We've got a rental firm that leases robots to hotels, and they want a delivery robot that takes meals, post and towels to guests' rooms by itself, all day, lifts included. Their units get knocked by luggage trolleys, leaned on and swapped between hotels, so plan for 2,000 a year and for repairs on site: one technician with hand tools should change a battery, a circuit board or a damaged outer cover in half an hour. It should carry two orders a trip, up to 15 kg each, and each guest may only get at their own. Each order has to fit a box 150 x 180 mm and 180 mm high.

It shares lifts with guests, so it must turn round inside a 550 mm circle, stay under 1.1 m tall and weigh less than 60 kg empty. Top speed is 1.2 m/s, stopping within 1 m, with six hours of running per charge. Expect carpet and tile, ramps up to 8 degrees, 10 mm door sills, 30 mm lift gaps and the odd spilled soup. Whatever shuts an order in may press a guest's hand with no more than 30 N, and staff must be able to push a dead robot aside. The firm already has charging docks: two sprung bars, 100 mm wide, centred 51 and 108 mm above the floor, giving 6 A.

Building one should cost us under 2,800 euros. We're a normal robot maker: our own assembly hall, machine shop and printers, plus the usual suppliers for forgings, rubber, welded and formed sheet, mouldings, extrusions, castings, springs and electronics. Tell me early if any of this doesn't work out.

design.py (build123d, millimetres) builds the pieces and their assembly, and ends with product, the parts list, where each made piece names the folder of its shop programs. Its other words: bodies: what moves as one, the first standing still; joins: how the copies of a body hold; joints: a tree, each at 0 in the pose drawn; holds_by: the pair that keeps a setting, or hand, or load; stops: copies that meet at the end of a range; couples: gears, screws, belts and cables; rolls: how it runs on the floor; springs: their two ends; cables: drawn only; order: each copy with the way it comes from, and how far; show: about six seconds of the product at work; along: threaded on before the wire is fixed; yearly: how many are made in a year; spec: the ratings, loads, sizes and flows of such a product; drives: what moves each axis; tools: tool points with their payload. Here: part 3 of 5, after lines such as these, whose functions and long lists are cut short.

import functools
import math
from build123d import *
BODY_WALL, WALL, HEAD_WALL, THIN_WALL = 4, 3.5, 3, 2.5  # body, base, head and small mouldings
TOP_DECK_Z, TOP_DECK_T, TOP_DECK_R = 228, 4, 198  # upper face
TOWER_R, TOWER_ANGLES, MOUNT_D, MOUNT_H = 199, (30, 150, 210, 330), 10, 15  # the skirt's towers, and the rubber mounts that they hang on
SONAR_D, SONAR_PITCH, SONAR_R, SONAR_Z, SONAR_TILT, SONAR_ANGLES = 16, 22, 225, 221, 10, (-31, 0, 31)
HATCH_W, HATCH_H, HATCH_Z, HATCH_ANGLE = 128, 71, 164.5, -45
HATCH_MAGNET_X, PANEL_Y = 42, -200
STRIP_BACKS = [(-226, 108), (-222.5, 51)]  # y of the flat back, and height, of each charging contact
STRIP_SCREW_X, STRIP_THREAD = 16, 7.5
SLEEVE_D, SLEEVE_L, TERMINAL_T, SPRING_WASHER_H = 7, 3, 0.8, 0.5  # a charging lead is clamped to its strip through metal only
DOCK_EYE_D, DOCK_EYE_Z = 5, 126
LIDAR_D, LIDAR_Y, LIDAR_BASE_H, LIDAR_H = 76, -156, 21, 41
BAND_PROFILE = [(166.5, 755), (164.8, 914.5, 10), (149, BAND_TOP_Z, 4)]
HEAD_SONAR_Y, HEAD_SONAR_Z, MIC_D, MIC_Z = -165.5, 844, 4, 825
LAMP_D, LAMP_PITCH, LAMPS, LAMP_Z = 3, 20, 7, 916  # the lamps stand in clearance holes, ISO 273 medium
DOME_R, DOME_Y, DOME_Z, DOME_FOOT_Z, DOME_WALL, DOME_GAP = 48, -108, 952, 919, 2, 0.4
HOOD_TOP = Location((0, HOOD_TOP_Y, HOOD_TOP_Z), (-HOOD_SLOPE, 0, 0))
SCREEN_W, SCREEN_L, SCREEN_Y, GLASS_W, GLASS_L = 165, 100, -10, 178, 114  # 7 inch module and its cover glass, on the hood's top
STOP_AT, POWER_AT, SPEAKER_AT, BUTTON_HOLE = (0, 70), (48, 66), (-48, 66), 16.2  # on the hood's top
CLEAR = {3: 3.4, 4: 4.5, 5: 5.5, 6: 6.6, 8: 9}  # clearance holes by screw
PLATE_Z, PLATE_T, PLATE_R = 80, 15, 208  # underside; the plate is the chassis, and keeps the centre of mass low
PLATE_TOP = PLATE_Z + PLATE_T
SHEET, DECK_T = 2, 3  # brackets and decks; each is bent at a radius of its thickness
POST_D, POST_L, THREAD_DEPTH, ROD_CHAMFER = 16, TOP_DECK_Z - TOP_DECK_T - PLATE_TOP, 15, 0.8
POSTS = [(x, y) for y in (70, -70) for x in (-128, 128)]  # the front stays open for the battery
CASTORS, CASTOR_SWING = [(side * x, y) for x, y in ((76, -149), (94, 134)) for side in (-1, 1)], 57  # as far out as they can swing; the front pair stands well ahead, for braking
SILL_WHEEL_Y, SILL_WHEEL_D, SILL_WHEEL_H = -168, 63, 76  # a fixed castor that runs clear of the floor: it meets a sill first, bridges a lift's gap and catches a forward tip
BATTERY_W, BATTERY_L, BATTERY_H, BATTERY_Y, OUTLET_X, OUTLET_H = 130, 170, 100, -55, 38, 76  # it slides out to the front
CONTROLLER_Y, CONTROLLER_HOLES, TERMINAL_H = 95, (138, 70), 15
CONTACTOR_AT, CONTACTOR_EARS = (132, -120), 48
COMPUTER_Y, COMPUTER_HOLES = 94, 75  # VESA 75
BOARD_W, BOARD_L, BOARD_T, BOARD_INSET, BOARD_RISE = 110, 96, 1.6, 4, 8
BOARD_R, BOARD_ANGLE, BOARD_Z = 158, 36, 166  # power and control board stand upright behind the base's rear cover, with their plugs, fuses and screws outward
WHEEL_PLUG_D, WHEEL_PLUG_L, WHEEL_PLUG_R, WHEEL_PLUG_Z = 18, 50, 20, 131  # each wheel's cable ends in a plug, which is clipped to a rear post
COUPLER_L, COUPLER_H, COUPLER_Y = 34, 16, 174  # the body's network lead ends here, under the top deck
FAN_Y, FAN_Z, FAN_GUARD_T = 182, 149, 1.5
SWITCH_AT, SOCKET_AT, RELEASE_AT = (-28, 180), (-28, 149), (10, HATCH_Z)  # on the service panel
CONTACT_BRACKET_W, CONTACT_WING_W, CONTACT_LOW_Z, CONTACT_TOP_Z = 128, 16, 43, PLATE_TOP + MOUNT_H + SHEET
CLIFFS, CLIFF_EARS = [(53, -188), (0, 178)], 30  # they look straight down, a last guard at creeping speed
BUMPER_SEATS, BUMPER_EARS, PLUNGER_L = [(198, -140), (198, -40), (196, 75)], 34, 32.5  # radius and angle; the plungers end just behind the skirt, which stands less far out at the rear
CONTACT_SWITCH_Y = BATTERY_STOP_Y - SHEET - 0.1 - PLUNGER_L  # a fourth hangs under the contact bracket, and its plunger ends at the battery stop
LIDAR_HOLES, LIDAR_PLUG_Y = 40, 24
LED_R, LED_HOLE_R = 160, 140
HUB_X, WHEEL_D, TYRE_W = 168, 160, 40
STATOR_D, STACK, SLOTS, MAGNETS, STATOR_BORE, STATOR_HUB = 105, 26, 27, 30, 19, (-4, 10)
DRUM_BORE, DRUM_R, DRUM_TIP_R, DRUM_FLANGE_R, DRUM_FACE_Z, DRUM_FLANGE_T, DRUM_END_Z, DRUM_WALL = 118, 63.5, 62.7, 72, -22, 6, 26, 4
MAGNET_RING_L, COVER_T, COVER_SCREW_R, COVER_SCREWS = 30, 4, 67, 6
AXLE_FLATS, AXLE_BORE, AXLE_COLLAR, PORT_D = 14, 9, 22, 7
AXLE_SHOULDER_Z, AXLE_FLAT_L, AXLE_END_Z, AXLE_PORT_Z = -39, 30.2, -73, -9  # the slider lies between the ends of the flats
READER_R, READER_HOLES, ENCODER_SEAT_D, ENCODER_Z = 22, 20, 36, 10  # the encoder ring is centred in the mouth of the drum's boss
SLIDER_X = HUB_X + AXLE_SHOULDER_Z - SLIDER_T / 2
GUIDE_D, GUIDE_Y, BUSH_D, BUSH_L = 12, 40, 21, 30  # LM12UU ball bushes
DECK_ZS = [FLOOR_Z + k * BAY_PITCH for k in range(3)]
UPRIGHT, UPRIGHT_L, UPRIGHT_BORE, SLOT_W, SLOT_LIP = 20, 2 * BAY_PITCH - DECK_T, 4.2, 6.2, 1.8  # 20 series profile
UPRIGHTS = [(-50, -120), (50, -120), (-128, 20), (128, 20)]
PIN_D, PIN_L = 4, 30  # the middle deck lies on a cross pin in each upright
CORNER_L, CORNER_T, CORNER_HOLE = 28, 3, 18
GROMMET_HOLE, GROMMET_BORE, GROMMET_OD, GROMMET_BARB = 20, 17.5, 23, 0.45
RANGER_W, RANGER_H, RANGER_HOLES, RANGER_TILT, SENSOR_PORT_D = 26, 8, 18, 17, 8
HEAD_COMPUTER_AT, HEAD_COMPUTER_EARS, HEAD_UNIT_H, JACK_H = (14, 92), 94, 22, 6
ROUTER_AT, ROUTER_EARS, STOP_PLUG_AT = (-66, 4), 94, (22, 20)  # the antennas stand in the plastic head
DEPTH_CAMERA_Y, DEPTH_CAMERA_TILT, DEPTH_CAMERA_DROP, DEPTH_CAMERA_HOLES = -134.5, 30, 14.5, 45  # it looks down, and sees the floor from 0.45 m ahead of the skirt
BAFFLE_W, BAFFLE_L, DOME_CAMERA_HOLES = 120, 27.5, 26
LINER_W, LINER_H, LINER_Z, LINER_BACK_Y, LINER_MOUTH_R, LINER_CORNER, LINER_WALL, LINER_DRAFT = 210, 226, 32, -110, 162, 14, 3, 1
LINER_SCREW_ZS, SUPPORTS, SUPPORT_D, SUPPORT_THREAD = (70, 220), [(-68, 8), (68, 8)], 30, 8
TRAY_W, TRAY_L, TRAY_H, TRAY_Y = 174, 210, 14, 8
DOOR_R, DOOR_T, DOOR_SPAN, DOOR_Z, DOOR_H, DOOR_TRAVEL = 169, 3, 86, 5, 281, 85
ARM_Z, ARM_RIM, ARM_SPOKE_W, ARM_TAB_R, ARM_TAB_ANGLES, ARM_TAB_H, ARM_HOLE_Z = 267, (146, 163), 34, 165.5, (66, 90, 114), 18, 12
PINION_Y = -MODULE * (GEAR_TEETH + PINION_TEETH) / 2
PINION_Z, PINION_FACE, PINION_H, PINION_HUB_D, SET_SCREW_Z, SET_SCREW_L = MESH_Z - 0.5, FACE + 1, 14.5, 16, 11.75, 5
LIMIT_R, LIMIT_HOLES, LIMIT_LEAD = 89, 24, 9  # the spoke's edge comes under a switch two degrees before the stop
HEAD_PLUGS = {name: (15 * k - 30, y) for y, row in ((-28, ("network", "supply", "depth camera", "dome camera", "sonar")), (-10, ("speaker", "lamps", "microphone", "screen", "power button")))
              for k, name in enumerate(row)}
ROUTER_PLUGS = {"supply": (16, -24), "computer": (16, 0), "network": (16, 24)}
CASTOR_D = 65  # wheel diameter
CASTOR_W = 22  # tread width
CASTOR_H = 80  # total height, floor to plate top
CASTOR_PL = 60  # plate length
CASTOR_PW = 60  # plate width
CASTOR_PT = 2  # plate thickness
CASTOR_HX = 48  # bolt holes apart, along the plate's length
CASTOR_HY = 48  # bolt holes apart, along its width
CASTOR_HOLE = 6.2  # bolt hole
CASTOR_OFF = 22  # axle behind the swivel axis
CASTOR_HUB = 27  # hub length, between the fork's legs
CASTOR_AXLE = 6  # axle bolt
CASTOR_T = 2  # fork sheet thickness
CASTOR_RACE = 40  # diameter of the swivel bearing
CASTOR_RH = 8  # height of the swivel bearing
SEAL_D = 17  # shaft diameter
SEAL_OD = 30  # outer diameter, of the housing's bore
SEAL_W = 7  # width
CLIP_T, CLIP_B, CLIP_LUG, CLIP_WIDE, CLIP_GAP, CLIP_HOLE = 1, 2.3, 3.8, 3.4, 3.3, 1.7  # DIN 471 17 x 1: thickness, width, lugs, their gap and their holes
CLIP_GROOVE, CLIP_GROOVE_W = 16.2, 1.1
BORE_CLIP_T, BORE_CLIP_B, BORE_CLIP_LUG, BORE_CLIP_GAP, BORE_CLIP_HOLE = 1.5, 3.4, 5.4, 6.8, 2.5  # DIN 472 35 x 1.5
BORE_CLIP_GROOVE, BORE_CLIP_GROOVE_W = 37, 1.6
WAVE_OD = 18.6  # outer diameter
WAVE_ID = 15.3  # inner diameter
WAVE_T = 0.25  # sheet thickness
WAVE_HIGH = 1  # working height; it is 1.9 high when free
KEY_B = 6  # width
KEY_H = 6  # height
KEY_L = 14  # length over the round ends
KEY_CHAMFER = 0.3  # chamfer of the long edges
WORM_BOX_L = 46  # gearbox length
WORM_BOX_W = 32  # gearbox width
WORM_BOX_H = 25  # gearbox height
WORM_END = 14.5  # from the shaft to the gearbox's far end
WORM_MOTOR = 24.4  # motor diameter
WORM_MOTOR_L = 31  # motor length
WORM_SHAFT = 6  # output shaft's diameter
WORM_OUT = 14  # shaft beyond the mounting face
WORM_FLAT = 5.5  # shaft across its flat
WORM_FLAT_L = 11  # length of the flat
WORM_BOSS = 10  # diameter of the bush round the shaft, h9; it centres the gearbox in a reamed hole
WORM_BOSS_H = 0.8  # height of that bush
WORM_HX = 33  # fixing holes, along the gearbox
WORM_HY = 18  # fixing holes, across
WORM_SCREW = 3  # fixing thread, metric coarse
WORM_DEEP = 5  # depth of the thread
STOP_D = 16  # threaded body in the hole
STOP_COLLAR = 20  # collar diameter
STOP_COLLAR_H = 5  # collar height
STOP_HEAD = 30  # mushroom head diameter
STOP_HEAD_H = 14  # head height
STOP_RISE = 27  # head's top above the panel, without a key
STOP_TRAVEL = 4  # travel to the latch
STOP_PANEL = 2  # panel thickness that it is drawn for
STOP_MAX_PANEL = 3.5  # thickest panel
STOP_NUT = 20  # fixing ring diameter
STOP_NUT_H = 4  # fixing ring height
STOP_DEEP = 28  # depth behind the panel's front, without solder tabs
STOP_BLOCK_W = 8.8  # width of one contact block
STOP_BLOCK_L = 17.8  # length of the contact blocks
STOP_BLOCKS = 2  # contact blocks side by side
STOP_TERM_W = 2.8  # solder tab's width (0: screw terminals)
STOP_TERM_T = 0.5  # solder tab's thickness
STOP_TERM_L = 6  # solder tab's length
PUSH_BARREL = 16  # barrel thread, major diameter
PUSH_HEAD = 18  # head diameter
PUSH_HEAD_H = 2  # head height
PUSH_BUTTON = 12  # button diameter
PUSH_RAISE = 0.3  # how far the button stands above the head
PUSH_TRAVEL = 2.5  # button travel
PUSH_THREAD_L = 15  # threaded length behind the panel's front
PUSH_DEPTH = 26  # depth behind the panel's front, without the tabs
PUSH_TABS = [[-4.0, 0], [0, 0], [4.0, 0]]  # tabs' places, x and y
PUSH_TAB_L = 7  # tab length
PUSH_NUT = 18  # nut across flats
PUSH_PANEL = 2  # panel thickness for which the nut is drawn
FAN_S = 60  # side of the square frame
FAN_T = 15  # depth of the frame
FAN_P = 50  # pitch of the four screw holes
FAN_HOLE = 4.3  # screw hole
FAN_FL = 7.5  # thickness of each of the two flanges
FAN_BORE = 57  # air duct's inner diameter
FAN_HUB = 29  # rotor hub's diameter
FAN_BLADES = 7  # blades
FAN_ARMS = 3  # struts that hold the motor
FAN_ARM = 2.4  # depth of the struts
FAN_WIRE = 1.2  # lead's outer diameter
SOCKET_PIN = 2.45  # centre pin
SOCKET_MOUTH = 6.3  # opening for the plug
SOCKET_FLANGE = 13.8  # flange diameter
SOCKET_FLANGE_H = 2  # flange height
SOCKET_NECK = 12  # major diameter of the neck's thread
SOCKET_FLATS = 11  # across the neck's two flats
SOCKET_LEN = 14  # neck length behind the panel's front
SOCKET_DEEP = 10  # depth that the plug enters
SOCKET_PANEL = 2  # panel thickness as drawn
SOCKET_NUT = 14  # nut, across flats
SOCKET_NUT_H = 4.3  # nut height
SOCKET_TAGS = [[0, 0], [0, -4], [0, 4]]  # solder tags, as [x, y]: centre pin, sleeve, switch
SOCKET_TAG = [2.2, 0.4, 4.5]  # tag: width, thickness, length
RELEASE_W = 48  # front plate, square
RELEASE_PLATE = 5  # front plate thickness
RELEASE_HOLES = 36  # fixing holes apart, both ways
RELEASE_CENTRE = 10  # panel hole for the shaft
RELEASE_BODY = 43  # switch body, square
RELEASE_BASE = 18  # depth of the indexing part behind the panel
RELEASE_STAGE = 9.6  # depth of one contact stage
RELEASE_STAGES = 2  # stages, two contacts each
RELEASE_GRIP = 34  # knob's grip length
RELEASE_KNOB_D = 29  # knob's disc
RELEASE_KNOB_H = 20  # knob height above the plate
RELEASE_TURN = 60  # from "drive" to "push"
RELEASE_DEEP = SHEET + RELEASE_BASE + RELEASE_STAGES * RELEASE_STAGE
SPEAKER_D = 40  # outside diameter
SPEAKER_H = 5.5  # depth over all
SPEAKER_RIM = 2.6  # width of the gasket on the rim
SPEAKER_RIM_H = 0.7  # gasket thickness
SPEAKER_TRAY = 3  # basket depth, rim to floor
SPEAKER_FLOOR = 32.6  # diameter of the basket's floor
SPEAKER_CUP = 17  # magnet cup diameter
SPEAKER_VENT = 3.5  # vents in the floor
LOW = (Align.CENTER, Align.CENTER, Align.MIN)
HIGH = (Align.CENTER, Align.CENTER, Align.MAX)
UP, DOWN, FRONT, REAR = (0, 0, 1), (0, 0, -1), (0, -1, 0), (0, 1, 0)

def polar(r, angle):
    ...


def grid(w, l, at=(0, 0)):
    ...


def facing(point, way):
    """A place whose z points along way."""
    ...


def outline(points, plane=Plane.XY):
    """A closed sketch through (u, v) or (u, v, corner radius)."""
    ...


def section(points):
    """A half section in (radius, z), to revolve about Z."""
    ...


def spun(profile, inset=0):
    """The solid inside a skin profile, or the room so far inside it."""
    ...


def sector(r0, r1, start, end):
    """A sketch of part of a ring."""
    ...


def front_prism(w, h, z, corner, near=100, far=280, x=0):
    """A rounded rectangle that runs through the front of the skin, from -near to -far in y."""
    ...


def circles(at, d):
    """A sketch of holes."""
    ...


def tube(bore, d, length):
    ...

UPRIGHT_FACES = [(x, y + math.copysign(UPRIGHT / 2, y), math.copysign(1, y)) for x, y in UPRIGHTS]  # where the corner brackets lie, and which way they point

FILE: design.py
def make_set_screw():
    with BuildPart() as screw:
        Cylinder(1.5, SET_SCREW_L, align=HIGH)
        chamfer(screw.edges().group_by(Axis.Z)[0], 0.35)
        with BuildSketch():
            RegularPolygon(0.75, 6, major_radius=False)
        extrude(amount=-2, mode=Mode.SUBTRACT)
    return screw.part


def make_standoff(thread, length):
    flats, stud, deep = STANDOFFS[thread]
    with BuildPart() as standoff:
        with BuildSketch():
            RegularPolygon(flats / 2, 6, major_radius=False)
        extrude(amount=length)
        Cylinder(thread / 2, stud, align=HIGH)
        with Locations((0, 0, length)):
            Hole(thread / 2, deep)
    return standoff.part


STANDOFFS = {3: (5.5, 6, 6), 4: (7, 6, 10)}  # by thread: across flats, stud, tapped depth


def make_inner_ring(bearing):
    return tube(bearing[0], bearing[3], bearing[2])


def make_outer_ring(bearing):
    return tube(bearing[3] + 0.4, bearing[1], bearing[2])


def make_bush():
    with BuildPart() as bush:
        Cylinder(BUSH_D / 2 - 0.02, BUSH_L, align=LOW)  # bonded with retaining compound
        chamfer(bush.edges().filter_by(GeomType.CIRCLE), 0.4)
        Hole(GUIDE_D / 2 + 0.02)
    return bush.part


def make_wave_washer():
    wave = (WAVE_HIGH - WAVE_T) / 2
    edges = [Edge.make_spline([(*polar(d / 2, a), wave + wave * math.cos(math.radians(3 * a))) for a in range(0, 360, 10)], periodic=True) for d in (WAVE_ID, WAVE_OD)]
    with BuildPart() as washer:
        extrude(Face.make_surface_from_curves(*edges), amount=WAVE_T, dir=UP)
    return washer.part


def make_shaft_circlip():
    inner, across = CLIP_GROOVE / 2, (CLIP_GAP + CLIP_WIDE) / 2
    down = math.sqrt((inner + CLIP_LUG - CLIP_HOLE) ** 2 - across ** 2)
    with BuildPart() as ring:
        with BuildSketch() as flat:
            with Locations((0, 0.2 * CLIP_B)):  # off centre: the ring thins toward its lugs
                Circle(inner + 0.8 * CLIP_B)
            with Locations((-across, -0.6 * inner), (across, -0.6 * inner)):
                Rectangle(CLIP_WIDE, inner + CLIP_LUG, align=(Align.CENTER, Align.MAX))
            Circle(inner + CLIP_LUG, mode=Mode.INTERSECT)
            Circle(inner, mode=Mode.SUBTRACT)
            Rectangle(CLIP_GAP, inner + 2 * CLIP_LUG, align=(Align.CENTER, Align.MAX), mode=Mode.SUBTRACT)
            fillet(flat.vertices(), 0.15 * CLIP_B)
            add(circles([(-across, -down), (across, -down)], CLIP_HOLE), mode=Mode.SUBTRACT)  # for the pliers
        extrude(amount=CLIP_T)
    return ring.part


def make_bore_circlip():
    outer, across = BORE_CLIP_GROOVE / 2, BORE_CLIP_GAP / 2 + BORE_CLIP_HOLE
    reach = outer - BORE_CLIP_LUG + BORE_CLIP_HOLE
    turn = math.asin(across / reach)
    with BuildPart() as ring:
        with BuildSketch() as flat:
            Circle(outer + BORE_CLIP_B)
            with Locations((0, -0.2 * BORE_CLIP_B)):  # off centre: the ring thins toward its lugs
                Circle(outer - 0.8 * BORE_CLIP_B, mode=Mode.SUBTRACT)
            with Locations(Rot(0, 0, math.degrees(turn)) * Pos(-BORE_CLIP_GAP / 4, -outer)):
                Rectangle(2 * BORE_CLIP_HOLE + BORE_CLIP_GAP / 2, 2 * BORE_CLIP_LUG)
            mirror(about=Plane.YZ)
            Circle(outer, mode=Mode.INTERSECT)
            Rectangle(BORE_CLIP_GAP, 2 * outer, align=(Align.CENTER, Align.MAX), mode=Mode.SUBTRACT)
            fillet(flat.vertices(), 0.2 * BORE_CLIP_B)
            add(circles([(side * across, -reach * math.cos(turn)) for side in (-1, 1)], BORE_CLIP_HOLE), mode=Mode.SUBTRACT)  # for the pliers
        extrude(amount=BORE_CLIP_T)
    return ring.part


def make_deck_pin():
    with BuildPart() as pin:
        Cylinder(PIN_D / 2 + 0.006, PIN_L, align=LOW)  # m6
        chamfer(pin.edges().filter_by(GeomType.CIRCLE), 0.4)
    return pin.part


def make_stator():
    with BuildPart() as stator:
        with BuildSketch():  # laminations
            Circle(36)
            with PolarLocations(42, SLOTS):
                Rectangle(16, 4.4)
            with PolarLocations(STATOR_D / 2 - 1.6, SLOTS):
                Rectangle(2.8, 9.6)
            Circle(31, mode=Mode.SUBTRACT)
        extrude(amount=STACK / 2, both=True)
        Cylinder(31.5, 4)  # carrier
        with Locations((0, 0, STATOR_HUB[0])):
            Cylinder(14.5, STATOR_HUB[1] - STATOR_HUB[0], align=LOW)
        Hole(STATOR_BORE / 2 - 0.018)  # a press fit on the ground seat
        Box(STATOR_BORE / 2 + 2.8, KEY_B, 40, align=(Align.MIN, Align.CENTER, Align.CENTER), mode=Mode.SUBTRACT)
        with PolarLocations(23, 3, 90, 270):
            Hole(5)
        with Locations([(READER_R, side * READER_HOLES / 2) for side in (-1, 1)]):
            Hole(1.5)  # M3
    return stator.part


def make_winding():
    with BuildPart() as coil:
        with BuildSketch(Plane.YZ.offset(37)):
            RectangleRounded(8.2, STACK + 9, 4)
            Rectangle(4.4, STACK, mode=Mode.SUBTRACT)
        extrude(amount=12)
    with BuildPart() as winding:
        with PolarLocations(0, SLOTS):
            add(coil.part)
        with Locations((0, 0, -STACK / 2 - 4)):  # the ring of connections
            add(tube(72.5, 78, 2.5))
    return winding.part


def make_magnet_ring():
    with BuildPart() as ring:
        Cylinder(DRUM_BORE / 2 - 0.02, MAGNET_RING_L)
        Hole(55.6)
        with PolarLocations(STATOR_D / 2 + 0.6, MAGNETS):
            Box(3.2, 10, STACK + 2, align=(Align.MIN, Align.CENTER, Align.CENTER))
    return ring.part


def make_encoder_reader():
    with BuildPart() as reader:
        with Locations((READER_R, 0, 2)):
            Box(8, READER_HOLES + 7, 2, align=LOW)
            Box(12, 12, 5.2, align=LOW)
            with GridLocations(0, READER_HOLES, 1, 2):
                Hole(CLEAR[3] / 2)
    return reader.part


def make_encoder_ring():
    with BuildPart() as ring:
        Cylinder(21, 2, align=HIGH)
        Cylinder(ENCODER_SEAT_D / 2 - 0.02, 1.5, align=LOW)  # spigot
        Hole(16.5)
    return ring.part


def jacks(plugs):
    """Keyed sockets on the lid of a unit in the head."""
    with BuildPart() as sockets:
        with Locations([(x, y, HEAD_UNIT_H) for x, y in plugs.values()]):
            Box(11, 9, JACK_H, align=LOW)
            with Locations((0, 0, JACK_H)):
                Box(9, 6.4, 2, align=HIGH, mode=Mode.SUBTRACT)
                Box(2, 6, 2, align=(Align.CENTER, Align.MIN, Align.MAX), mode=Mode.SUBTRACT)
    return sockets.part


def case(w, l, h, ears=(), ear_t=2, corner=3):
    """A unit's case on z = 0, with fixing ears for M4."""
    with BuildPart() as unit:
        with BuildSketch():
            RectangleRounded(w, l, corner)
        extrude(amount=h)
        if ears:
            with BuildSketch():
                for x, y in ears:
                    with Locations((x - math.copysign(4, x) * (abs(x) > w / 2), y - math.copysign(4, y) * (abs(y) > l / 2))):
                        RectangleRounded(12 + 8 * (abs(x) > w / 2), 12 + 8 * (abs(y) > l / 2), 2)
                add(circles(ears, CLEAR[4]), mode=Mode.SUBTRACT)
            extrude(amount=ear_t)
    return unit.part


def make_battery():
    with BuildPart() as pack:
        add(case(BATTERY_W, BATTERY_L, BATTERY_H, corner=6))
        with Locations([(side * OUTLET_X, -BATTERY_L / 2, OUTLET_H) for side in (-1, 1)]):  # keyed outlets
            Box(34, 12, 18)
    return pack.part


def make_motor_controller():
    with BuildPart() as unit:
        add(case(124, 96, 31, grid(*CONTROLLER_HOLES)))
        with Locations((0, 0, 31)):
            with GridLocations(8, 0, 14, 1):  # fins
                Box(5, 100, 12, mode=Mode.SUBTRACT)
        with Locations((-74, 0, TERMINAL_H), (74, 0, TERMINAL_H)):  # blocks of keyed sockets
            Box(28, 52, 14)
    return unit.part


def make_contactor():
    with BuildPart() as unit:
        add(case(32, 36, 14, [(0, -CONTACTOR_EARS / 2), (0, CONTACTOR_EARS / 2)]))
        Cylinder(15, 42, align=LOW)
        with GridLocations(0, 16, 1, 2):  # studs
            Cylinder(3, 48, align=LOW)
    return unit.part


def make_computer():
    with BuildPart() as unit:
        add(case(120, 100, 38))
        with Locations((0, 0, 38)):
            with GridLocations(8, 0, 14, 1):  # fins
                Box(5, 110, 16, mode=Mode.SUBTRACT)
        with Locations([(side * 60, y, 16) for side in (-1, 1) for y in (-24, 0, 24)]):  # ports
            Box(4, 16, 10)
        with GridLocations(COMPUTER_HOLES, COMPUTER_HOLES, 2, 2):
            Hole(2, 8)
    return unit.part


def make_router():
    with BuildPart() as unit:
        add(case(56, 80, HEAD_UNIT_H, [(0, -ROUTER_EARS / 2), (0, ROUTER_EARS / 2)]))
        add(jacks(ROUTER_PLUGS))
        with Locations((-37, -28, 6), (-37, 28, 6)):  # 4G and Wi-Fi antennas, on elbows
            Cone(4.5, 3.5, 50, align=LOW)
            with Locations(facing((0, 0, 6), (1, 0, 0))):
                Cylinder(3, 10, align=LOW)
    return unit.part


def make_stop_plug():  # plug, socket and holder are one solid
    with BuildPart() as plug:
        add(case(22, 18, 1.5, corner=2))
        with Locations((0, 0, 1.5)):
            Box(36, 11, 10, align=LOW)
            Box(10, 4, 12, align=LOW)  # latch
    return plug.part


def make_wheel_plug():  # plug, socket and clip are one solid
    with BuildPart() as plug:
        with BuildSketch(Plane.XY.offset(4)):  # the clip, round the post on the Z axis
            Circle(POST_D / 2 + 1.5)
            Rectangle(WHEEL_PLUG_R, 6, align=(Align.MIN, Align.CENTER))
            Circle(POST_D / 2 - 0.02, mode=Mode.SUBTRACT)
            Rectangle(POST_D, POST_D - 2, align=(Align.MAX, Align.CENTER), mode=Mode.SUBTRACT)
        extrude(amount=14)
        with Locations((WHEEL_PLUG_R, 0)):
            Cylinder(WHEEL_PLUG_D / 2 - 1.5, WHEEL_PLUG_L, align=LOW)
            with Locations((0, 0, WHEEL_PLUG_L / 2)):  # locking ring
                Cylinder(WHEEL_PLUG_D / 2, 12, align=LOW)
    return plug.part


def make_network_coupler():  # with its holder and the two plugs in it
    return case(COUPLER_L, COUPLER_H, COUPLER_H, corner=2)


def make_release_plate():
    with BuildPart() as plate:
        add(case(RELEASE_W, RELEASE_W, RELEASE_PLATE))
        fillet(plate.edges().group_by(Axis.Z)[-1], 1)
        with Locations((0, 0, RELEASE_PLATE)):
            CounterBoreHole(RELEASE_CENTRE / 2 - 1, RELEASE_KNOB_D / 2 + 0.5, 1.5)  # the knob's seat
            with GridLocations(RELEASE_HOLES, RELEASE_HOLES, 2, 2):
                CounterBoreHole(CLEAR[4] / 2, 4.1, RELEASE_PLATE / 2)
            with Locations([Rot(0, 0, -angle) * Pos(0, RELEASE_KNOB_D / 2 + 2.8) for angle in (0, RELEASE_TURN)]):  # a mark for each position
                Box(1, 3, 0.8, mode=Mode.SUBTRACT)
    return plate.part


def make_release_switch():
    with BuildPart() as body:
        with BuildSketch(Plane.XY.offset(-SHEET)):  # indexing part
            RectangleRounded(RELEASE_BODY, RELEASE_BODY, 4)
        extrude(amount=-RELEASE_BASE)
        with BuildSketch(Plane.XY.offset(-RELEASE_DEEP)):  # contact stages
            RectangleRounded(RELEASE_BODY, RELEASE_BODY - 3, 2)
        extrude(amount=RELEASE_STAGES * RELEASE_STAGE)
        with Locations([(0, 0, (k + 0.5) * RELEASE_STAGE - RELEASE_DEEP) for k in range(RELEASE_STAGES)]):  # terminals
            with GridLocations(RELEASE_BODY, RELEASE_BODY / 2, 2, 2):
                Box(9, 0.2 * RELEASE_BODY, RELEASE_STAGE - 2.6, mode=Mode.SUBTRACT)
        with Locations((0, 0, -SHEET)):
            Hole(RELEASE_CENTRE / 2 - 2, RELEASE_PLATE + 0.5)  # the shaft's socket
            with GridLocations(RELEASE_HOLES, RELEASE_HOLES, 2, 2):
                Hole(2, 12)  # M4
    return body.part


def make_release_knob():
    with BuildPart() as knob:
        with Locations((0, 0, RELEASE_PLATE + 1)):
            Cylinder(RELEASE_KNOB_D / 2, 4.6)
        with BuildSketch(Plane.XY.offset(RELEASE_PLATE + 3)):
            SlotOverall(RELEASE_GRIP, 0.27 * RELEASE_KNOB_D, rotation=90)
        extrude(amount=RELEASE_KNOB_H - 3, taper=3)
        fillet(knob.edges().group_by(Axis.Z)[-1], 1)
        with Locations((0, 0, RELEASE_PLATE)):  # shaft into the switch
            Cylinder(RELEASE_CENTRE / 2 - 2.1, 2 * RELEASE_PLATE + SHEET, align=HIGH)
    return knob.part


def make_main_switch():
    with BuildPart() as switch:
        Box(21, 15, 2, align=LOW)
        Box(16.6, 12.8, 12.5, align=HIGH)
        for side in (-1, 1):  # spring arms, with a barb behind the panel
            arm = [(8, -12.5), (9.4, -12.5), (10.1, -SHEET - 0.1), (9.5, -SHEET - 0.1), (9.5, -0.4), (8.8, -0.4), (8.8, -11.5), (8, -11.5)]
            extrude(outline([(side * x, z) for x, z in arm], Plane.XZ), amount=4, both=True)
        extrude(outline([(-7.5, 2), (7.5, 2), (7.5, 5), (0, 3.2), (-7.5, 2.6)], Plane.XZ), amount=5, both=True)  # rocker
        with Locations((0, 0, -12.5), (7, 0, -12.5)):  # tabs
            Box(0.8, 4.8, 7.5, align=HIGH)
    return switch.part


def make_ring_terminal():
    with BuildPart() as terminal:
        Cylinder(4, TERMINAL_T, align=LOW)
        Box(11, 4, TERMINAL_T, align=(Align.MIN, Align.CENTER, Align.MIN))
        Hole(2.15)
        with Locations(facing((8, 0, 2.4), (1, 0, 0))):
            Cylinder(2.4, 8, align=LOW)
    return terminal.part


def make_sonar_pair():
    with BuildPart() as pair:
        with Locations((0, 0, -9)):
            Box(44, 19, 4, align=HIGH)
        with GridLocations(SONAR_PITCH, 0, 2, 1):
            Cylinder(SONAR_D / 2 - 1.5, 9, align=HIGH)
            Hole(SONAR_D / 2 - 2.5, 1)
    return pair.part


def make_sonar_sleeve():
    with BuildPart() as sleeve:
        Cylinder(SONAR_D / 2 + 0.2, 9, align=HIGH)
        Hole(SONAR_D / 2 - 1.7)
    return sleeve.part


def make_dock_eye():
    with BuildPart() as eye:
        Cylinder(DOCK_EYE_D / 2 - 0.03, 7, align=HIGH)
        with Locations((0, 0, -7)):
            Cylinder(4, 6, align=HIGH)
    return eye.part


def make_cliff_sensor():
    with BuildPart() as sensor:
        add(case(20, 14, 12, [(-CLIFF_EARS / 2, 0), (CLIFF_EARS / 2, 0)], corner=2))
        with Locations((-4.5, 0, 12), (4.5, 0, 12)):
            Hole(3, 1.5)
    return sensor.part


def make_floor_ranger():
    front, lean = -8, RANGER_H * math.tan(math.radians(RANGER_TILT))
    with BuildPart() as ranger:
        extrude(outline([(front, 0), (front + lean, -RANGER_H), (6, -RANGER_H), (6, 0)], Plane.YZ), amount=RANGER_W / 2, both=True)
        with Locations(Location((0, front + lean / 2, -RANGER_H / 2), (90 + RANGER_TILT, 0, 0))):  # laser and receiver
            with GridLocations(7, 0, 2, 1):
                Hole(2.2, 1)
        with GridLocations(RANGER_HOLES, 0, 2, 1):
            Hole(1.5, 7)
        Cylinder(SENSOR_PORT_D / 2 - 0.3, DECK_T + 1, align=LOW)  # cable sleeve
    return ranger.part


def make_bumper_switch():  # case and plunger are one solid
    with BuildPart() as switch:
        add(case(24, 22, 12, [(0, -BUMPER_EARS / 2), (0, BUMPER_EARS / 2)], corner=2))
        with Locations(facing((0, 0, 6), (1, 0, 0))):
            Cylinder(4.5, 21, align=LOW)
            Cylinder(2.5, PLUNGER_L, align=LOW)
        fillet(switch.edges().group_by(Axis.X)[-1], 2)
    return switch.part


def make_mount(d, stud):  # its two steel plates and the rubber between them are one solid
    with BuildPart() as mount:
        Cylinder(d / 2, MOUNT_H, align=LOW)
        Cylinder(2, MOUNT_H + stud, align=LOW)
        Hole(2, 5)
    return mount.part


def make_lidar_base():
    with BuildPart() as base:
        Cylinder(LIDAR_D / 2, LIDAR_BASE_H, align=LOW)
        chamfer(base.edges().group_by(Axis.Z)[-1], 1.5)
        with Locations((0, 0, LIDAR_BASE_H)):  # spindle
            revolve(section([(0, LIDAR_BASE_H), (8, LIDAR_BASE_H), (8, LIDAR_BASE_H + 8), (10, LIDAR_BASE_H + 8), (10, LIDAR_BASE_H + 10), (0, LIDAR_BASE_H + 10)]), Axis.Z)
        with GridLocations(LIDAR_HOLES, LIDAR_HOLES, 2, 2):
            Hole(1.5, 6)
        with Locations((0, LIDAR_PLUG_Y)):  # plug
            Box(12, 7, TOP_DECK_T + 1, align=HIGH)
    return base.part


def make_lidar_rotor():
    low = LIDAR_BASE_H + 0.1
    with BuildPart() as rotor:
        revolve(section([(8.05, low), (LIDAR_D / 2 - 2, low), (LIDAR_D / 2 - 2, LIDAR_H, 2), (0, LIDAR_H), (0, low + 10.1), (10.2, low + 10.1), (10.2, low + 7.8), (8.05, low + 7.8)]), Axis.Z)
        with Locations([facing((x, -29, low + 10), FRONT) for x in (-11, 11)]):  # laser and receiver
            Cylinder(5, 10, align=LOW, mode=Mode.SUBTRACT)
    return rotor.part


def make_light_strip():
    with BuildPart() as strip:
        extrude(sector(LED_R - 5, LED_R + 5, -62, 242), amount=1)
        with PolarLocations(LED_R, 30, -57, 304):
            Box(5, 5, 2.4, align=LOW)
    return strip.part


def make_corner_bracket():
    with BuildPart() as bracket:
        extrude(outline([(0, 0), (CORNER_L, 0), (CORNER_L, CORNER_T), (CORNER_T, CORNER_L), (0, CORNER_L)], Plane.YZ), amount=9, both=True)
        with Locations((0, CORNER_T, CORNER_T)):
            Box(13, 40, 40, align=(Align.CENTER, Align.MIN, Align.MIN), mode=Mode.SUBTRACT)
        with Locations((0, CORNER_HOLE, 0), facing((0, 0, CORNER_HOLE), REAR)):
            Hole(CLEAR[5] / 2, 5)
    return bracket.part


def make_slot_nut():
    with BuildPart() as nut:  # the profile's face lies on y = 0
        right = [(2.9, -0.8), (2.9, -SLOT_LIP), (5, -SLOT_LIP), (5, -3.4), (3, -5.4)]
        extrude(Pos(0, 0, -6) * outline(right + [(-x, y) for x, y in right[::-1]]), amount=15)
        with Locations((0, -4.5, 5.5)):  # a sprung ball presses on the slot's floor, so that the nut stays where it is put
            Sphere(1.5)
        with Locations(facing((0, 0, 0), REAR)):
            Hole(2.5)
    return nut.part


def make_bay_support():  # its two steel plates and the rubber between them are one solid
    with BuildPart() as support:
        Cylinder(SUPPORT_D / 2, SUPPORT_D, align=LOW)
        with Locations((0, 0, 0), (0, 0, SUPPORT_D)):
            Hole(SUPPORT_THREAD / 2, SUPPORT_THREAD)
    return support.part


def make_microphone():
    with BuildPart() as capsule:
        Cylinder(3, 2.7, align=HIGH)
        Hole(MIC_D / 2, 0.2)  # sound port
    return capsule.part


def make_limit_switch():
    with BuildPart() as switch:
        Box(34, 18, 18, align=HIGH)
        with GridLocations(LIMIT_HOLES, 0, 2, 1):
            Hole(1.5, 7)
        Cylinder(SENSOR_PORT_D / 2 - 0.3, DECK_T + 1, align=LOW)  # cable sleeve
    return switch.part


def make_head_computer():
    with BuildPart() as unit:
        add(case(80, 70, HEAD_UNIT_H, [(-HEAD_COMPUTER_EARS / 2, 0), (HEAD_COMPUTER_EARS / 2, 0)]))
        add(jacks(HEAD_PLUGS))
        with Locations((0, 17, HEAD_UNIT_H)):
            with GridLocations(0, 6, 1, 5):  # fins
                Box(68, 3, 6, mode=Mode.SUBTRACT)
    return unit.part


def make_screen():
    with BuildPart() as screen:
        add(case(GLASS_W, GLASS_L, 2, corner=6))
        with Locations((0, 0, 2)):  # the lit area
            Box(154, 86, 0.6, mode=Mode.SUBTRACT)
        Box(SCREEN_W, SCREEN_L, 9, align=HIGH)
    return screen.part


def make_dome_camera():
    with BuildPart() as camera:
        Cylinder(19, 10, align=LOW)
        with Locations(Location((0, 0, DOME_Z - DOME_FOOT_Z + 3), (70, 0, 0))):
            Sphere(30)
            Cylinder(13, 36, align=LOW)  # lens barrel
            with Locations((0, 0, 36)):
                Hole(9, 2)
        with GridLocations(DOME_CAMERA_HOLES, 0, 2, 1):
            Hole(1.5, 7)
    return camera.part


def make_depth_camera():
    with BuildPart() as camera:
        with BuildSketch(Plane.XZ):
            SlotOverall(90, 25)
        extrude(amount=25)
        with Locations([facing((x, -25, 0), FRONT) for x in (-32, -14, 18, 33)]):  # imagers and projector
            Hole(4.5, 1.5)
        with Locations([facing((side * DEPTH_CAMERA_HOLES / 2, 0, 0), REAR) for side in (-1, 1)]):
            Hole(1.5, 5)
    return camera.part


def make_lamp_strip():
    with BuildPart() as lenses:
        with Locations([facing(((k - LAMPS // 2) * LAMP_PITCH, -100, LAMP_Z), FRONT) for k in range(LAMPS)]):
            Cylinder(LAMP_D / 2 - 0.05, 80, align=LOW)
        add(spun(BAND_PROFILE, 0.2), mode=Mode.INTERSECT)
    with BuildPart() as strip:
        add(spun(BAND_PROFILE, HEAD_WALL))
        add(front_prism(LAMPS * LAMP_PITCH - 10, 5, LAMP_Z - 0.6, 1), mode=Mode.INTERSECT)
        add(lenses.part)
        add(spun(BAND_PROFILE, HEAD_WALL + 1), mode=Mode.SUBTRACT)
    return strip.part


def make_castor_plate():
    with BuildPart() as plate:
        with Locations((0, 0, -CASTOR_PT / 2)):
            Box(CASTOR_PL, CASTOR_PW, CASTOR_PT)
        fillet(plate.edges().filter_by(Axis.Z), 2.5 * CASTOR_PT)
        with GridLocations(CASTOR_HX, CASTOR_HY, 2, 2):
            Hole(CASTOR_HOLE / 2)
        with Locations((0, 0, -CASTOR_PT)):  # upper ball race
            Cone(0.36 * CASTOR_RACE, 0.46 * CASTOR_RACE, 0.45 * CASTOR_RH, rotation=(180, 0, 0), align=LOW)
        floor = CASTOR_PT + CASTOR_RH + CASTOR_T
        with Locations((0, 0, -floor / 2 - 0.2)):  # king pin, riveted under the fork
            Cylinder(CASTOR_AXLE / 2 + 1, floor + 0.4 - CASTOR_PT)
        with Locations((0, 0, -floor - 0.2)):
            Cone(0.8 * CASTOR_AXLE + 1, 0.6 * CASTOR_AXLE, 0.3 * CASTOR_AXLE, rotation=(180, 0, 0), align=LOW)
        Cylinder(0.8 * CASTOR_AXLE, CASTOR_PT, mode=Mode.SUBTRACT)  # the pin's head lies sunk in the plate
    return plate.part


def make_castor_fork():
    top, axle = -CASTOR_PT - CASTOR_RH, CASTOR_D / 2 - CASTOR_H
    with BuildPart() as fork:
        with BuildSketch(Plane.YZ):  # bent sheet: a crown and two legs
            with Locations((0, top - CASTOR_H)):
                RectangleRounded(CASTOR_HUB + 2 * CASTOR_T, 2 * CASTOR_H, 2.5 * CASTOR_T)
                RectangleRounded(CASTOR_HUB, 2 * CASTOR_H - 2 * CASTOR_T, 1.5 * CASTOR_T, mode=Mode.SUBTRACT)
        extrude(amount=2 * CASTOR_D, both=True)
        with BuildSketch(Plane.XZ):  # outline from the side
            with Locations((-CASTOR_OFF, axle)):
                Circle(1.3 * CASTOR_AXLE)
            with Locations((0, top - CASTOR_RH / 2)):
                Rectangle(CASTOR_RACE, CASTOR_RH)
            make_hull()
        extrude(amount=CASTOR_D, both=True, mode=Mode.INTERSECT)
        with Locations((0, 0, top)):  # lower ball race
            Cone(CASTOR_RACE / 2, 0.46 * CASTOR_RACE, 0.5 * CASTOR_RH, align=LOW)
        with Locations((0, 0, top)):
            Cylinder(CASTOR_AXLE / 2 + 1.1, 3 * CASTOR_RH, mode=Mode.SUBTRACT)
        with Locations(Location((-CASTOR_OFF, 0, axle), (90, 0, 0))):
            Cylinder(CASTOR_AXLE / 2, CASTOR_HUB + 2 * CASTOR_T + 1.6 * CASTOR_AXLE)
        for side in (-1, 1):  # bolt head and nut
            with BuildSketch(Plane((-CASTOR_OFF, side * (CASTOR_HUB / 2 + CASTOR_T), axle), (1, 0, 0), (0, side, 0))):
                RegularPolygon(0.8 * CASTOR_AXLE, 6, major_radius=False)
            extrude(amount=0.65 * CASTOR_AXLE)
    return fork.part


def make_castor_wheel(d=CASTOR_D, height=CASTOR_H, trail=CASTOR_OFF):
    axle = Location((-trail, 0, d / 2 - height), (90, 0, 0))
    with BuildPart() as wheel:
        with Locations(axle):
            Cylinder(d / 2, CASTOR_W)
        fillet(wheel.edges().filter_by(GeomType.CIRCLE), 0.16 * CASTOR_W)
        with Locations([axle * Pos(0, 0, side * CASTOR_W / 2) for side in (-1, 1)]):
            Cylinder(0.38 * d, 0.06 * CASTOR_W, mode=Mode.SUBTRACT)  # the rim lies in from the tread
            Cylinder(0.33 * d, 0.6 * CASTOR_W, mode=Mode.SUBTRACT)
        with Locations(axle):
            Cylinder(0.9 * CASTOR_AXLE + 2, CASTOR_HUB - 0.4)
            Cylinder(CASTOR_AXLE / 2 + 0.1, 2 * CASTOR_HUB, mode=Mode.SUBTRACT)
    return wheel.part


def make_sill_wheel_fork():
    axle = SILL_WHEEL_D / 2 - SILL_WHEEL_H
    with BuildPart() as fork:
        with BuildSketch():
            RectangleRounded(CASTOR_PL, CASTOR_PW, 2.5 * CASTOR_PT)
            add(circles(grid(CASTOR_HX, CASTOR_HY), CASTOR_HOLE), mode=Mode.SUBTRACT)
        extrude(amount=-CASTOR_PT)
        for side in (-1, 1):
            with BuildSketch(Plane.XZ.offset(side * (CASTOR_HUB + CASTOR_T) / 2)):  # leg
                with Locations((0, axle)):
                    Circle(1.3 * CASTOR_AXLE)
                Rectangle(CASTOR_HX, CASTOR_PT, align=(Align.CENTER, Align.MAX))
                make_hull()
            extrude(amount=CASTOR_T / 2, both=True)
            with BuildSketch(Plane((0, side * (CASTOR_HUB / 2 + CASTOR_T), axle), (1, 0, 0), (0, side, 0))):  # bolt head and nut
                RegularPolygon(0.8 * CASTOR_AXLE, 6, major_radius=False)
            extrude(amount=0.65 * CASTOR_AXLE)
        with Locations(Location((0, 0, axle), (90, 0, 0))):
            Cylinder(CASTOR_AXLE / 2, CASTOR_HUB + 2 * CASTOR_T + 1.6 * CASTOR_AXLE)
    return fork.part


def make_shaft_seal():
    r, h, w = SEAL_D / 2, (SEAL_OD - SEAL_D) / 2, SEAL_W  # h is the room between shaft and housing
    ring = [(0.93, 0), (1, 0.1), (1, 0.9), (0.93, 1), (0.76, 1), (0.72, 0.95), (0.72, 0.28)]
    # the lip touches the shaft at 0.72 of the width: steep (45 deg) on the oil side, shallow (25 deg) on the air side
    lip = [(0.3, 0.28), (0.25, 0.42), (0.3, 0.56), (0.3, 0.76), (0.36, 0.8), (0.36, 0.88), (0.3, 0.95), (0.23, 0.95), (0, 0.72), (0.205, 0.28), (0.22, 0)]
    with BuildPart() as seal:
        with BuildSketch(Plane.XZ):
            with BuildLine():
                Polyline(*[(r + a * h, b * w) for a, b in ring], *[(r + a * w, b * w) for a, b in lip], close=True)
            make_face()
            with Locations((r + 0.34 * w, 0.66 * w)):
                Circle(0.07 * w)  # the garter spring, in its groove, a little to the air side of the edge
        revolve(axis=Axis.Z)
    return seal.part


def make_key():
    with BuildPart() as key:
        with BuildSketch():
            SlotOverall(KEY_L, KEY_B)
        extrude(amount=KEY_H)
        chamfer(key.faces().sort_by(Axis.Z)[0].edges() + key.faces().sort_by(Axis.Z)[-1].edges(), KEY_CHAMFER)
    return key.part


def make_grommet(panel):
    """A nylon snap bushing; its head lies on z = 0."""
    r, barb = GROMMET_HOLE / 2 - 0.05, -panel - 0.1
    with BuildPart() as grommet:
        revolve(section([(GROMMET_BORE / 2, 1.6, 0.8), (GROMMET_OD / 2, 1.6, 0.8), (GROMMET_OD / 2, 0), (r, 0), (r, barb), (r + GROMMET_BARB, barb), (r - 0.4, barb - 3), (GROMMET_BORE / 2, barb - 3)]), Axis.Z)
        with PolarLocations(r, 6):  # slits between the fingers
            Box(6, 1.5, panel + 4, align=HIGH, mode=Mode.SUBTRACT)
    return grommet.part


def make_worm_gearbox():
    mid = WORM_END - WORM_BOX_L / 2
    with BuildPart() as gearbox:
        with Locations((mid, 0, -WORM_BOX_H / 2)):
            Box(WORM_BOX_L, WORM_BOX_W, WORM_BOX_H)
        fillet(gearbox.edges().filter_by(Axis.Z), 3)
        with BuildSketch(Plane.XY.offset(-2)):
            with Locations((mid, 0)):
                RectangleRounded(WORM_BOX_L, WORM_BOX_W, 3)
                RectangleRounded(WORM_BOX_L - 0.8, WORM_BOX_W - 0.8, 2.6, mode=Mode.SUBTRACT)
        extrude(amount=-0.4, mode=Mode.SUBTRACT)  # the joint under the cover plate
        with Locations((0, 0, WORM_BOSS_H / 2)):
            Cylinder(WORM_BOSS / 2 - 0.015, WORM_BOSS_H)
        with Locations((0, 0, -WORM_BOX_H / 2)):
            Cylinder(WORM_SHAFT / 2 + 0.05, 2 * WORM_BOX_H, mode=Mode.SUBTRACT)
        with Locations(*[(mid + x * WORM_HX / 2, y * WORM_HY / 2, -WORM_DEEP / 2) for x in (-1, 1) for y in (-1, 1)]):
            Cylinder(WORM_SCREW / 2, WORM_DEEP, mode=Mode.SUBTRACT)
    return gearbox.part


def make_worm_motor():
    back = WORM_END - WORM_BOX_L - WORM_MOTOR_L
    with BuildPart() as motor:
        with Locations(Location((back + WORM_MOTOR_L / 2, 0, -WORM_BOX_H / 2), (0, 90, 0))):
            Cylinder(WORM_MOTOR / 2, WORM_MOTOR_L)
        fillet(motor.faces().sort_by(Axis.X)[0].edges(), 1.5)
        with Locations(Location((back - 1.2, 0, -WORM_BOX_H / 2), (0, 90, 0))):
            Cylinder(WORM_MOTOR * 0.2, 2.4)  # the rear bearing
    return motor.part


def make_worm_tags():
    back = WORM_END - WORM_BOX_L - WORM_MOTOR_L
    with BuildPart() as tags:
        with Locations((back - 4, WORM_MOTOR * 0.33, -WORM_BOX_H / 2), (back - 4, -WORM_MOTOR * 0.33, -WORM_BOX_H / 2)):
            Box(8, 0.5, 2.8)
            Cylinder(0.6, 3, rotation=(90, 0, 0), mode=Mode.SUBTRACT)
    return tags.part

def make_worm_shaft():
    with BuildPart() as shaft:
        with Locations((0, 0, (WORM_OUT - WORM_BOX_H) / 2)):
            Cylinder(WORM_SHAFT / 2, WORM_OUT + WORM_BOX_H)
        chamfer(shaft.edges().filter_by(GeomType.CIRCLE), 0.4)
        with Locations((WORM_FLAT, 0, WORM_OUT - WORM_FLAT_L / 2)):
            Box(WORM_SHAFT, WORM_SHAFT, WORM_FLAT_L, mode=Mode.SUBTRACT)
    return shaft.part


def make_stop_body():
    with BuildPart() as body:
        Cylinder(STOP_COLLAR / 2, STOP_COLLAR_H, align=LOW)
        fillet(body.edges().group_by(Axis.Z)[-1], 1.2)
        Cylinder(STOP_D / 2, STOP_MAX_PANEL + STOP_NUT_H + 2, rotation=(180, 0, 0), align=LOW)
        with Locations((0, 0, STOP_COLLAR_H)):
            Cylinder(0.41 * STOP_D + 0.15, 2 * STOP_TRAVEL + 2, mode=Mode.SUBTRACT)  # the head's stem slides here
    return body.part


def make_stop_head():
    with BuildPart() as head:
        with Locations((0, 0, STOP_RISE - STOP_HEAD_H / 2)):
            Cylinder(STOP_HEAD / 2, STOP_HEAD_H)
        fillet(head.edges().group_by(Axis.Z)[-1], 0.5 * STOP_HEAD_H)
        fillet(head.edges().group_by(Axis.Z)[0], 1.5)
        with Locations((0, 0, STOP_COLLAR_H - 0.8)):
            Cylinder(0.41 * STOP_D, STOP_RISE - STOP_COLLAR_H - 2, align=LOW)
        with BuildSketch(Plane.XY.offset(STOP_RISE)):  # arrows that show the way to turn
            for a in (0, 120, 240):
                SlotArc(CenterArc((0, 0), 0.19 * STOP_HEAD, a, 60), 0.035 * STOP_HEAD)
                with Locations(Location((0.19 * STOP_HEAD * math.cos(math.radians(a)), 0.19 * STOP_HEAD * math.sin(math.radians(a)), 0), (0, 0, a + 30))):
                    RegularPolygon(0.07 * STOP_HEAD, 3)
        extrude(amount=-0.7, mode=Mode.SUBTRACT)
    return head.part


def make_stop_nut():
    with BuildPart() as nut:
        with Locations((0, 0, -STOP_PANEL - STOP_NUT_H / 2)):
            Cylinder(STOP_NUT / 2, STOP_NUT_H)
            with PolarLocations(STOP_NUT / 2, 12):
                Cylinder(0.05 * STOP_NUT, STOP_NUT_H, mode=Mode.SUBTRACT)
            Cylinder(STOP_D / 2, STOP_NUT_H, mode=Mode.SUBTRACT)
    return nut.part


def make_stop_contacts():
    top = -STOP_MAX_PANEL - STOP_NUT_H - 2
    with BuildPart() as contacts:
        with Locations((0, 0, top - 3)):
            Box(STOP_COLLAR, STOP_COLLAR, 6)  # coupling on the body's end
        fillet(contacts.edges().filter_by(Axis.Z), 2)
        with Locations((0, 0, (top - 6 - STOP_DEEP) / 2)):
            with GridLocations(STOP_BLOCK_W, 0, STOP_BLOCKS, 1):
                Box(STOP_BLOCK_W - 0.3, STOP_BLOCK_L, STOP_DEEP + top - 6)
        with Locations((0, 0, -STOP_DEEP - STOP_TERM_L / 2)):
            with GridLocations(STOP_BLOCK_W, STOP_BLOCK_L - 1.6 * STOP_TERM_W, STOP_BLOCKS, 2):
                Box(STOP_TERM_W, STOP_TERM_T, STOP_TERM_L)
    return contacts.part


def make_push_body():
    with BuildPart() as body:
        with Locations((0, 0, PUSH_HEAD_H / 2)):
            Cylinder(PUSH_HEAD / 2, PUSH_HEAD_H)
        chamfer(body.edges().sort_by(Axis.Z)[-1], 0.8)
        with Locations((0, 0, -PUSH_THREAD_L / 2)):
            Cylinder(PUSH_BARREL / 2, PUSH_THREAD_L)
        with Locations((0, 0, -PUSH_DEPTH / 2)):
            Cylinder(PUSH_BARREL / 2 - 1, PUSH_DEPTH)  # plastic switch block
        with Locations(*[(x, y, -PUSH_DEPTH - PUSH_TAB_L / 2) for x, y in PUSH_TABS]):
            Box(0.5, 2.8, PUSH_TAB_L)
        with Locations(*[Location((x, y, -PUSH_DEPTH - PUSH_TAB_L + 2), (0, 90, 0)) for x, y in PUSH_TABS]):
            Cylinder(0.6, 1, mode=Mode.SUBTRACT)
        with Locations((0, 0, PUSH_HEAD_H - 2.6 - PUSH_TRAVEL)):
            Cylinder(PUSH_BUTTON / 2 + 0.1, 9, align=LOW, mode=Mode.SUBTRACT)
    return body.part


def make_push_button():
    with BuildPart() as button:
        with Locations((0, 0, PUSH_HEAD_H - 2.5)):
            Cylinder(PUSH_BUTTON / 2, 2.5 + PUSH_RAISE, align=LOW)
        fillet(button.edges().sort_by(Axis.Z)[-1], 0.25)
    return button.part


def make_push_nut():
    with BuildPart() as nut:
        with BuildSketch(Plane.XY.offset(-PUSH_PANEL)):
            RegularPolygon(PUSH_NUT / 2, 6, major_radius=False)
            Circle(PUSH_BARREL / 2 + 0.04, mode=Mode.SUBTRACT)
        extrude(amount=-3)
    return nut.part


def make_fan_frame():
    with BuildPart() as frame:
        with BuildSketch(Plane.XY, Plane.XY.offset(FAN_T - FAN_FL)):
            RectangleRounded(FAN_S, FAN_S, (FAN_S - FAN_P) * 0.42)
        extrude(amount=FAN_FL)
        with Locations((0, 0, FAN_T / 2)):
            Cylinder(FAN_S / 2 - 0.2, FAN_T)
            Cylinder(FAN_BORE / 2, FAN_T, mode=Mode.SUBTRACT)
        with Locations((0, 0, FAN_ARM / 2)):
            Cylinder(FAN_HUB / 2, FAN_ARM)  # motor's base, with the circuit board inside
        reach = (FAN_BORE + 1 - FAN_HUB) / 2 + 1
        for k in range(FAN_ARMS):
            with Locations(Location((0, 0, 0), (0, 0, 360 / FAN_ARMS * k - 90)) * Location((FAN_HUB / 2 - 1 + reach / 2, 0, FAN_ARM / 2))):
                Box(reach, 2 * FAN_WIRE + 1.4, FAN_ARM)
        with Locations(*[(x, y, FAN_T / 2) for x in (-FAN_P / 2, FAN_P / 2) for y in (-FAN_P / 2, FAN_P / 2)]):
            Cylinder(FAN_HOLE / 2, FAN_T, mode=Mode.SUBTRACT)
        with Locations((0, -FAN_HUB / 2 + 1 - FAN_S / 2, FAN_WIRE / 2)):
            Box(2 * FAN_WIRE + 0.1, FAN_S, FAN_WIRE + 0.1, mode=Mode.SUBTRACT)  # the leads' channel, out through the flange
    return frame.part


def make_fan_guard():  # its welded wires are one flat piece
    with BuildPart() as guard:
        with BuildSketch():
            for r in range(29, 7, -7):
                Circle(r)
                Circle(r - 1.6, mode=Mode.SUBTRACT)
            for angle in (45, 135):
                Rectangle(FAN_P * math.sqrt(2), 1.6, rotation=angle)
            add(circles(grid(FAN_P, FAN_P), 8.5))
            add(circles(grid(FAN_P, FAN_P), CLEAR[4]), mode=Mode.SUBTRACT)
        extrude(amount=FAN_GUARD_T)
    return guard.part


def make_fan_rotor():
    low, high = FAN_ARM + 0.4, FAN_T - 0.5
    tall, tip = high - low - 0.8, FAN_BORE / 2 - 0.012 * FAN_S - 0.1
    with BuildPart() as blade:
        for r, lean in ((FAN_HUB / 2 - 0.6, 48), (tip + 2, 28)):
            c, s = math.cos(math.radians(lean)), math.sin(math.radians(lean))
            half = tall / s / 2 * 0.94
            with BuildSketch(Plane((r, 0, (low + high) / 2), (0, c, s), (1, 0, 0))):
                with BuildLine():
                    ThreePointArc((-half, 0), (0, half * 0.14 + 0.5 + FAN_S / 150), (half, 0))
                    ThreePointArc((half, 0), (0, half * 0.14), (-half, 0))
                make_face()
        loft()
        with Locations((0, 0, (low + high) / 2)):
            Cylinder(tip, high - low, mode=Mode.INTERSECT)
    with BuildPart() as rotor:
        with Locations((0, 0, (low + high) / 2)):
            Cylinder(FAN_HUB / 2, high - low)
        fillet(rotor.edges().group_by(Axis.Z)[-1], FAN_HUB * 0.04)
        for k in range(FAN_BLADES):
            add(blade.part.rotate(Axis.Z, 360 / FAN_BLADES * k))
    return rotor.part


def make_fan_leads():
    start, end = -FAN_HUB / 2 + 0.9, -FAN_S / 2 - 12  # the first 12 mm of about 300
    with BuildPart() as leads:
        with Locations(*[Location((x, (start + end) / 2, FAN_WIRE / 2), (90, 0, 0)) for x in (-FAN_WIRE / 2, FAN_WIRE / 2)]):
            Cylinder(FAN_WIRE / 2 - 0.02, start - end)
    return leads.part


def make_socket_body():
    with BuildPart() as body:
        Cylinder(SOCKET_NECK / 2, SOCKET_LEN, align=HIGH)
        Box(SOCKET_NECK, SOCKET_FLATS, 2 * SOCKET_LEN, mode=Mode.INTERSECT)  # two flats keep it from turning
        Cylinder(SOCKET_FLANGE / 2, SOCKET_FLANGE_H, align=LOW)
        chamfer(body.edges().group_by(Axis.Z)[-1], 0.5)
        with Locations((0, 0, SOCKET_FLANGE_H)):
            Cylinder(SOCKET_MOUTH / 2, SOCKET_DEEP, align=HIGH, mode=Mode.SUBTRACT)
    return body.part


def make_socket_metal():
    wide, thick, long = SOCKET_TAG
    with BuildPart() as metal:
        with Locations((0, 0, SOCKET_FLANGE_H - SOCKET_DEEP)):
            Cylinder(SOCKET_PIN / 2, SOCKET_DEEP - 1, align=LOW)
        fillet(metal.edges().group_by(Axis.Z)[-1], 0.3 * SOCKET_PIN)
        for x, y in SOCKET_TAGS:
            with Locations((x, y, -SOCKET_LEN - long / 2)):
                Box(wide, thick, long)
            with Locations(Location((x, y, -SOCKET_LEN - 0.65 * long), (90, 0, 0))):
                Cylinder(0.28 * wide, 2, mode=Mode.SUBTRACT)  # wire eye
    return metal.part


def make_socket_nut():
    with BuildPart() as nut:
        with BuildSketch(Plane.XY.offset(-SOCKET_PANEL)):
            RegularPolygon(SOCKET_NUT / 2, 6, major_radius=False, rotation=30)
            Circle(SOCKET_NECK / 2 + 0.02, mode=Mode.SUBTRACT)
        extrude(amount=-SOCKET_NUT_H)
    return nut.part


def make_speaker_basket():
    a, b, g = SPEAKER_D / 2 - SPEAKER_RIM - 0.8, SPEAKER_FLOOR / 2, -SPEAKER_RIM_H
    with BuildPart() as basket:
        with BuildSketch(Plane.XZ):  # 0.5 mm sheet, pressed to a tray with a flat rim
            with BuildLine():
                Polyline((0, -SPEAKER_TRAY), (b, -SPEAKER_TRAY), (a, g), (SPEAKER_D / 2, g), (SPEAKER_D / 2, g - 0.5), (a + 0.5, g - 0.5), (b + 0.4, -SPEAKER_TRAY - 0.5), (0, -SPEAKER_TRAY - 0.5), close=True)
            make_face()
        revolve(axis=Axis.Z)
        with PolarLocations((SPEAKER_CUP + SPEAKER_FLOOR) / 4, 6):
            Cylinder(SPEAKER_VENT / 2, 100, mode=Mode.SUBTRACT)
        with Locations((0, 0, -SPEAKER_H)):
            Cylinder(SPEAKER_CUP / 2, SPEAKER_H - SPEAKER_TRAY, align=LOW)  # the magnet in its cup
        fillet(basket.edges().group_by(Axis.Z)[0], 0.5)
    return basket.part


def make_speaker_cone():
    a, g, c = SPEAKER_D / 2 - SPEAKER_RIM, -SPEAKER_RIM_H, SPEAKER_CUP * 0.36
    roll, low = 0.07 * SPEAKER_D, -SPEAKER_TRAY + 0.6
    with BuildPart() as cone:
        with BuildSketch(Plane.XZ):  # rim, roll, cone and dome: one curve drawn twice, 0.25 mm apart
            with BuildLine():
                for up in (0, 0.25):
                    Line((a - 0.02, g + up), (a - 0.8, g + up))
                    ThreePointArc((a - 0.8, g + up), (a - 0.8 - roll / 2, g + up + 0.1 * roll), (a - 0.8 - roll, g + up))
                    Line((a - 0.8 - roll, g + up), (c, low + up))
                    ThreePointArc((c, low + up), (c / 2, low + up + 0.19 * c), (0, low + up + 0.25 * c))
                Line((a - 0.02, g), (a - 0.02, g + 0.25))
                Line((0, low + 0.25 * c), (0, low + 0.25 * c + 0.25))
            make_face()
        revolve(axis=Axis.Z)
    return cone.part


def make_speaker_gasket():
    with BuildPart() as gasket:
        Cylinder(SPEAKER_D / 2, SPEAKER_RIM_H, align=HIGH)
        Cylinder(SPEAKER_D / 2 - SPEAKER_RIM, SPEAKER_RIM_H, align=HIGH, mode=Mode.SUBTRACT)
    return gasket.part


def make_speaker_terminals():
    wide = (SPEAKER_FLOOR - SPEAKER_CUP) / 2 - 0.6
    with BuildPart() as terminals:
        with Locations((0, -(SPEAKER_FLOOR + SPEAKER_CUP) / 4, -SPEAKER_TRAY - 0.5)):
            Box(SPEAKER_CUP * 0.38, wide, 0.6, align=HIGH)
        with Locations((-SPEAKER_CUP * 0.1, -(SPEAKER_FLOOR + SPEAKER_CUP) / 4, -SPEAKER_TRAY - 1.1), (SPEAKER_CUP * 0.1, -(SPEAKER_FLOOR + SPEAKER_CUP) / 4, -SPEAKER_TRAY - 1.1)):
            Cylinder(min(wide, SPEAKER_CUP * 0.2) * 0.4, 0.2, align=HIGH)  # solder
    return terminals.part


# ---------------------------------------------------------------- where the copies stand

SIDES = [Rot(0, 0, 0), Rot(0, 0, 180)]  # the wheel units at +X and at -X
HUBS = [side * Location((HUB_X, 0, WHEEL_D / 2), (0, 90, 0)) for side in SIDES]
RODS = [side * Pos(SLIDER_X, y) for side in SIDES for y in (-GUIDE_Y, GUIDE_Y)]
BAYS = [Pos(0, 0, z) for z in DECK_ZS[:2]]
DRIVE_DECKS = [Pos(0, 0, z) for z in DECK_ZS[1:]]
*CASTOR_PLACES, SILL_WHEEL = [Location((x, y, PLATE_Z), (0, 0, -90)) for x, y in [*CASTORS, (0, SILL_WHEEL_Y)]]
FLIP = Rot(180, 0, 0)
DOOR_MOTORS = [level * Pos(0, PINION_Y) * FLIP for level in DRIVE_DECKS]
STOP_PLACE, POWER_PLACE, SPEAKER_PLACE = HOOD_TOP * Pos(*STOP_AT), HOOD_TOP * Pos(*POWER_AT), HOOD_TOP * Pos(*SPEAKER_AT, -HEAD_WALL)
PANEL = Rot(0, 0, HATCH_ANGLE)
SWITCH_PLACE, SOCKET_PLACE, RELEASE_PLACE = [PANEL * Location((x, PANEL_Y, z), (90, 0, 0)) for x, z in (SWITCH_AT, SOCKET_AT, RELEASE_AT)]
FAN_PLACE = Location((0, FAN_Y, FAN_Z), (-90, 0, 0))
HEAD_SONAR = Location((0, HEAD_SONAR_Y, HEAD_SONAR_Z), (90, 0, 0))
TRAY_PLACE = Location((0, LINER_BACK_Y + LINER_WALL, LINER_Z + LINER_WALL), (-LINER_DRAFT, 0, 0)) * Pos(0, TRAY_Y - LINER_BACK_Y - LINER_WALL)
PINIONS = [bay * Location((0, PINION_Y, PINION_Z), (0, 0, 90)) for bay in BAYS]
MIC_Y = HEAD_WALL + 0.08 - BAND_PROFILE[0][0] + (BAND_PROFILE[0][0] - BAND_PROFILE[1][0]) * (MIC_Z - BAND_PROFILE[0][1]) / (BAND_PROFILE[1][1] - BAND_PROFILE[0][1])
CORNERS = [Location((x, y, DECK_ZS[1]), (0, 0, 90 - 90 * way)) for x, y, way in UPRIGHT_FACES]
LINER_FIXINGS = [bay * Pos(x, LINER_BACK_Y, z) for bay in BAYS for x, y in UPRIGHTS[:2] for z in LINER_SCREW_ZS]
DOOR_FIXINGS = [bay * facing((*polar(DOOR_R, angle), ARM_Z + ARM_HOLE_Z), (*polar(1, angle), 0)) for bay in BAYS for angle in ARM_TAB_ANGLES]
SLEEVES = [Location((-STRIP_SCREW_X, y, z), (-90, 0, -90)) for y, z in STRIP_BACKS]
TERMINALS = [at * Pos(0, 0, SLEEVE_L) for at in SLEEVES]
BUMPERS = [Rot(0, 0, angle) * Pos(r, 0, PLATE_Z) * FLIP for r, angle in BUMPER_SEATS] + [Location((0, CONTACT_SWITCH_Y, CONTACT_TOP_Z - SHEET), (0, 0, 90)) * FLIP]
PORTS = [hub * facing((0, side * (AXLE_COLLAR / 2 + 1), AXLE_PORT_Z), (0, -side, 0)) for hub in HUBS for side in (-1, 1)]
BOARD_BRACKETS = [Rot(0, 0, angle) * Pos(0, BOARD_R, PLATE_TOP) for angle in (BOARD_ANGLE, -BOARD_ANGLE)]
BOARD_SEATS = [at * Location(Plane((0, SHEET, BOARD_Z - PLATE_TOP), (side, 0, 0), REAR)) for at, side in zip(BOARD_BRACKETS, (1, -1))]  # the power board's y points down, the control board's up
POWER_BOARD, CONTROL_BOARD = [seat * Pos(0, 0, BOARD_RISE) for seat in BOARD_SEATS]
WHEEL_PLUGS = [Location((*post, WHEEL_PLUG_Z), (0, 0, angle)) for post, angle in ((POSTS[1], 45), (POSTS[0], 135))]
TO_REAR = Rot(-90, 0, 0)
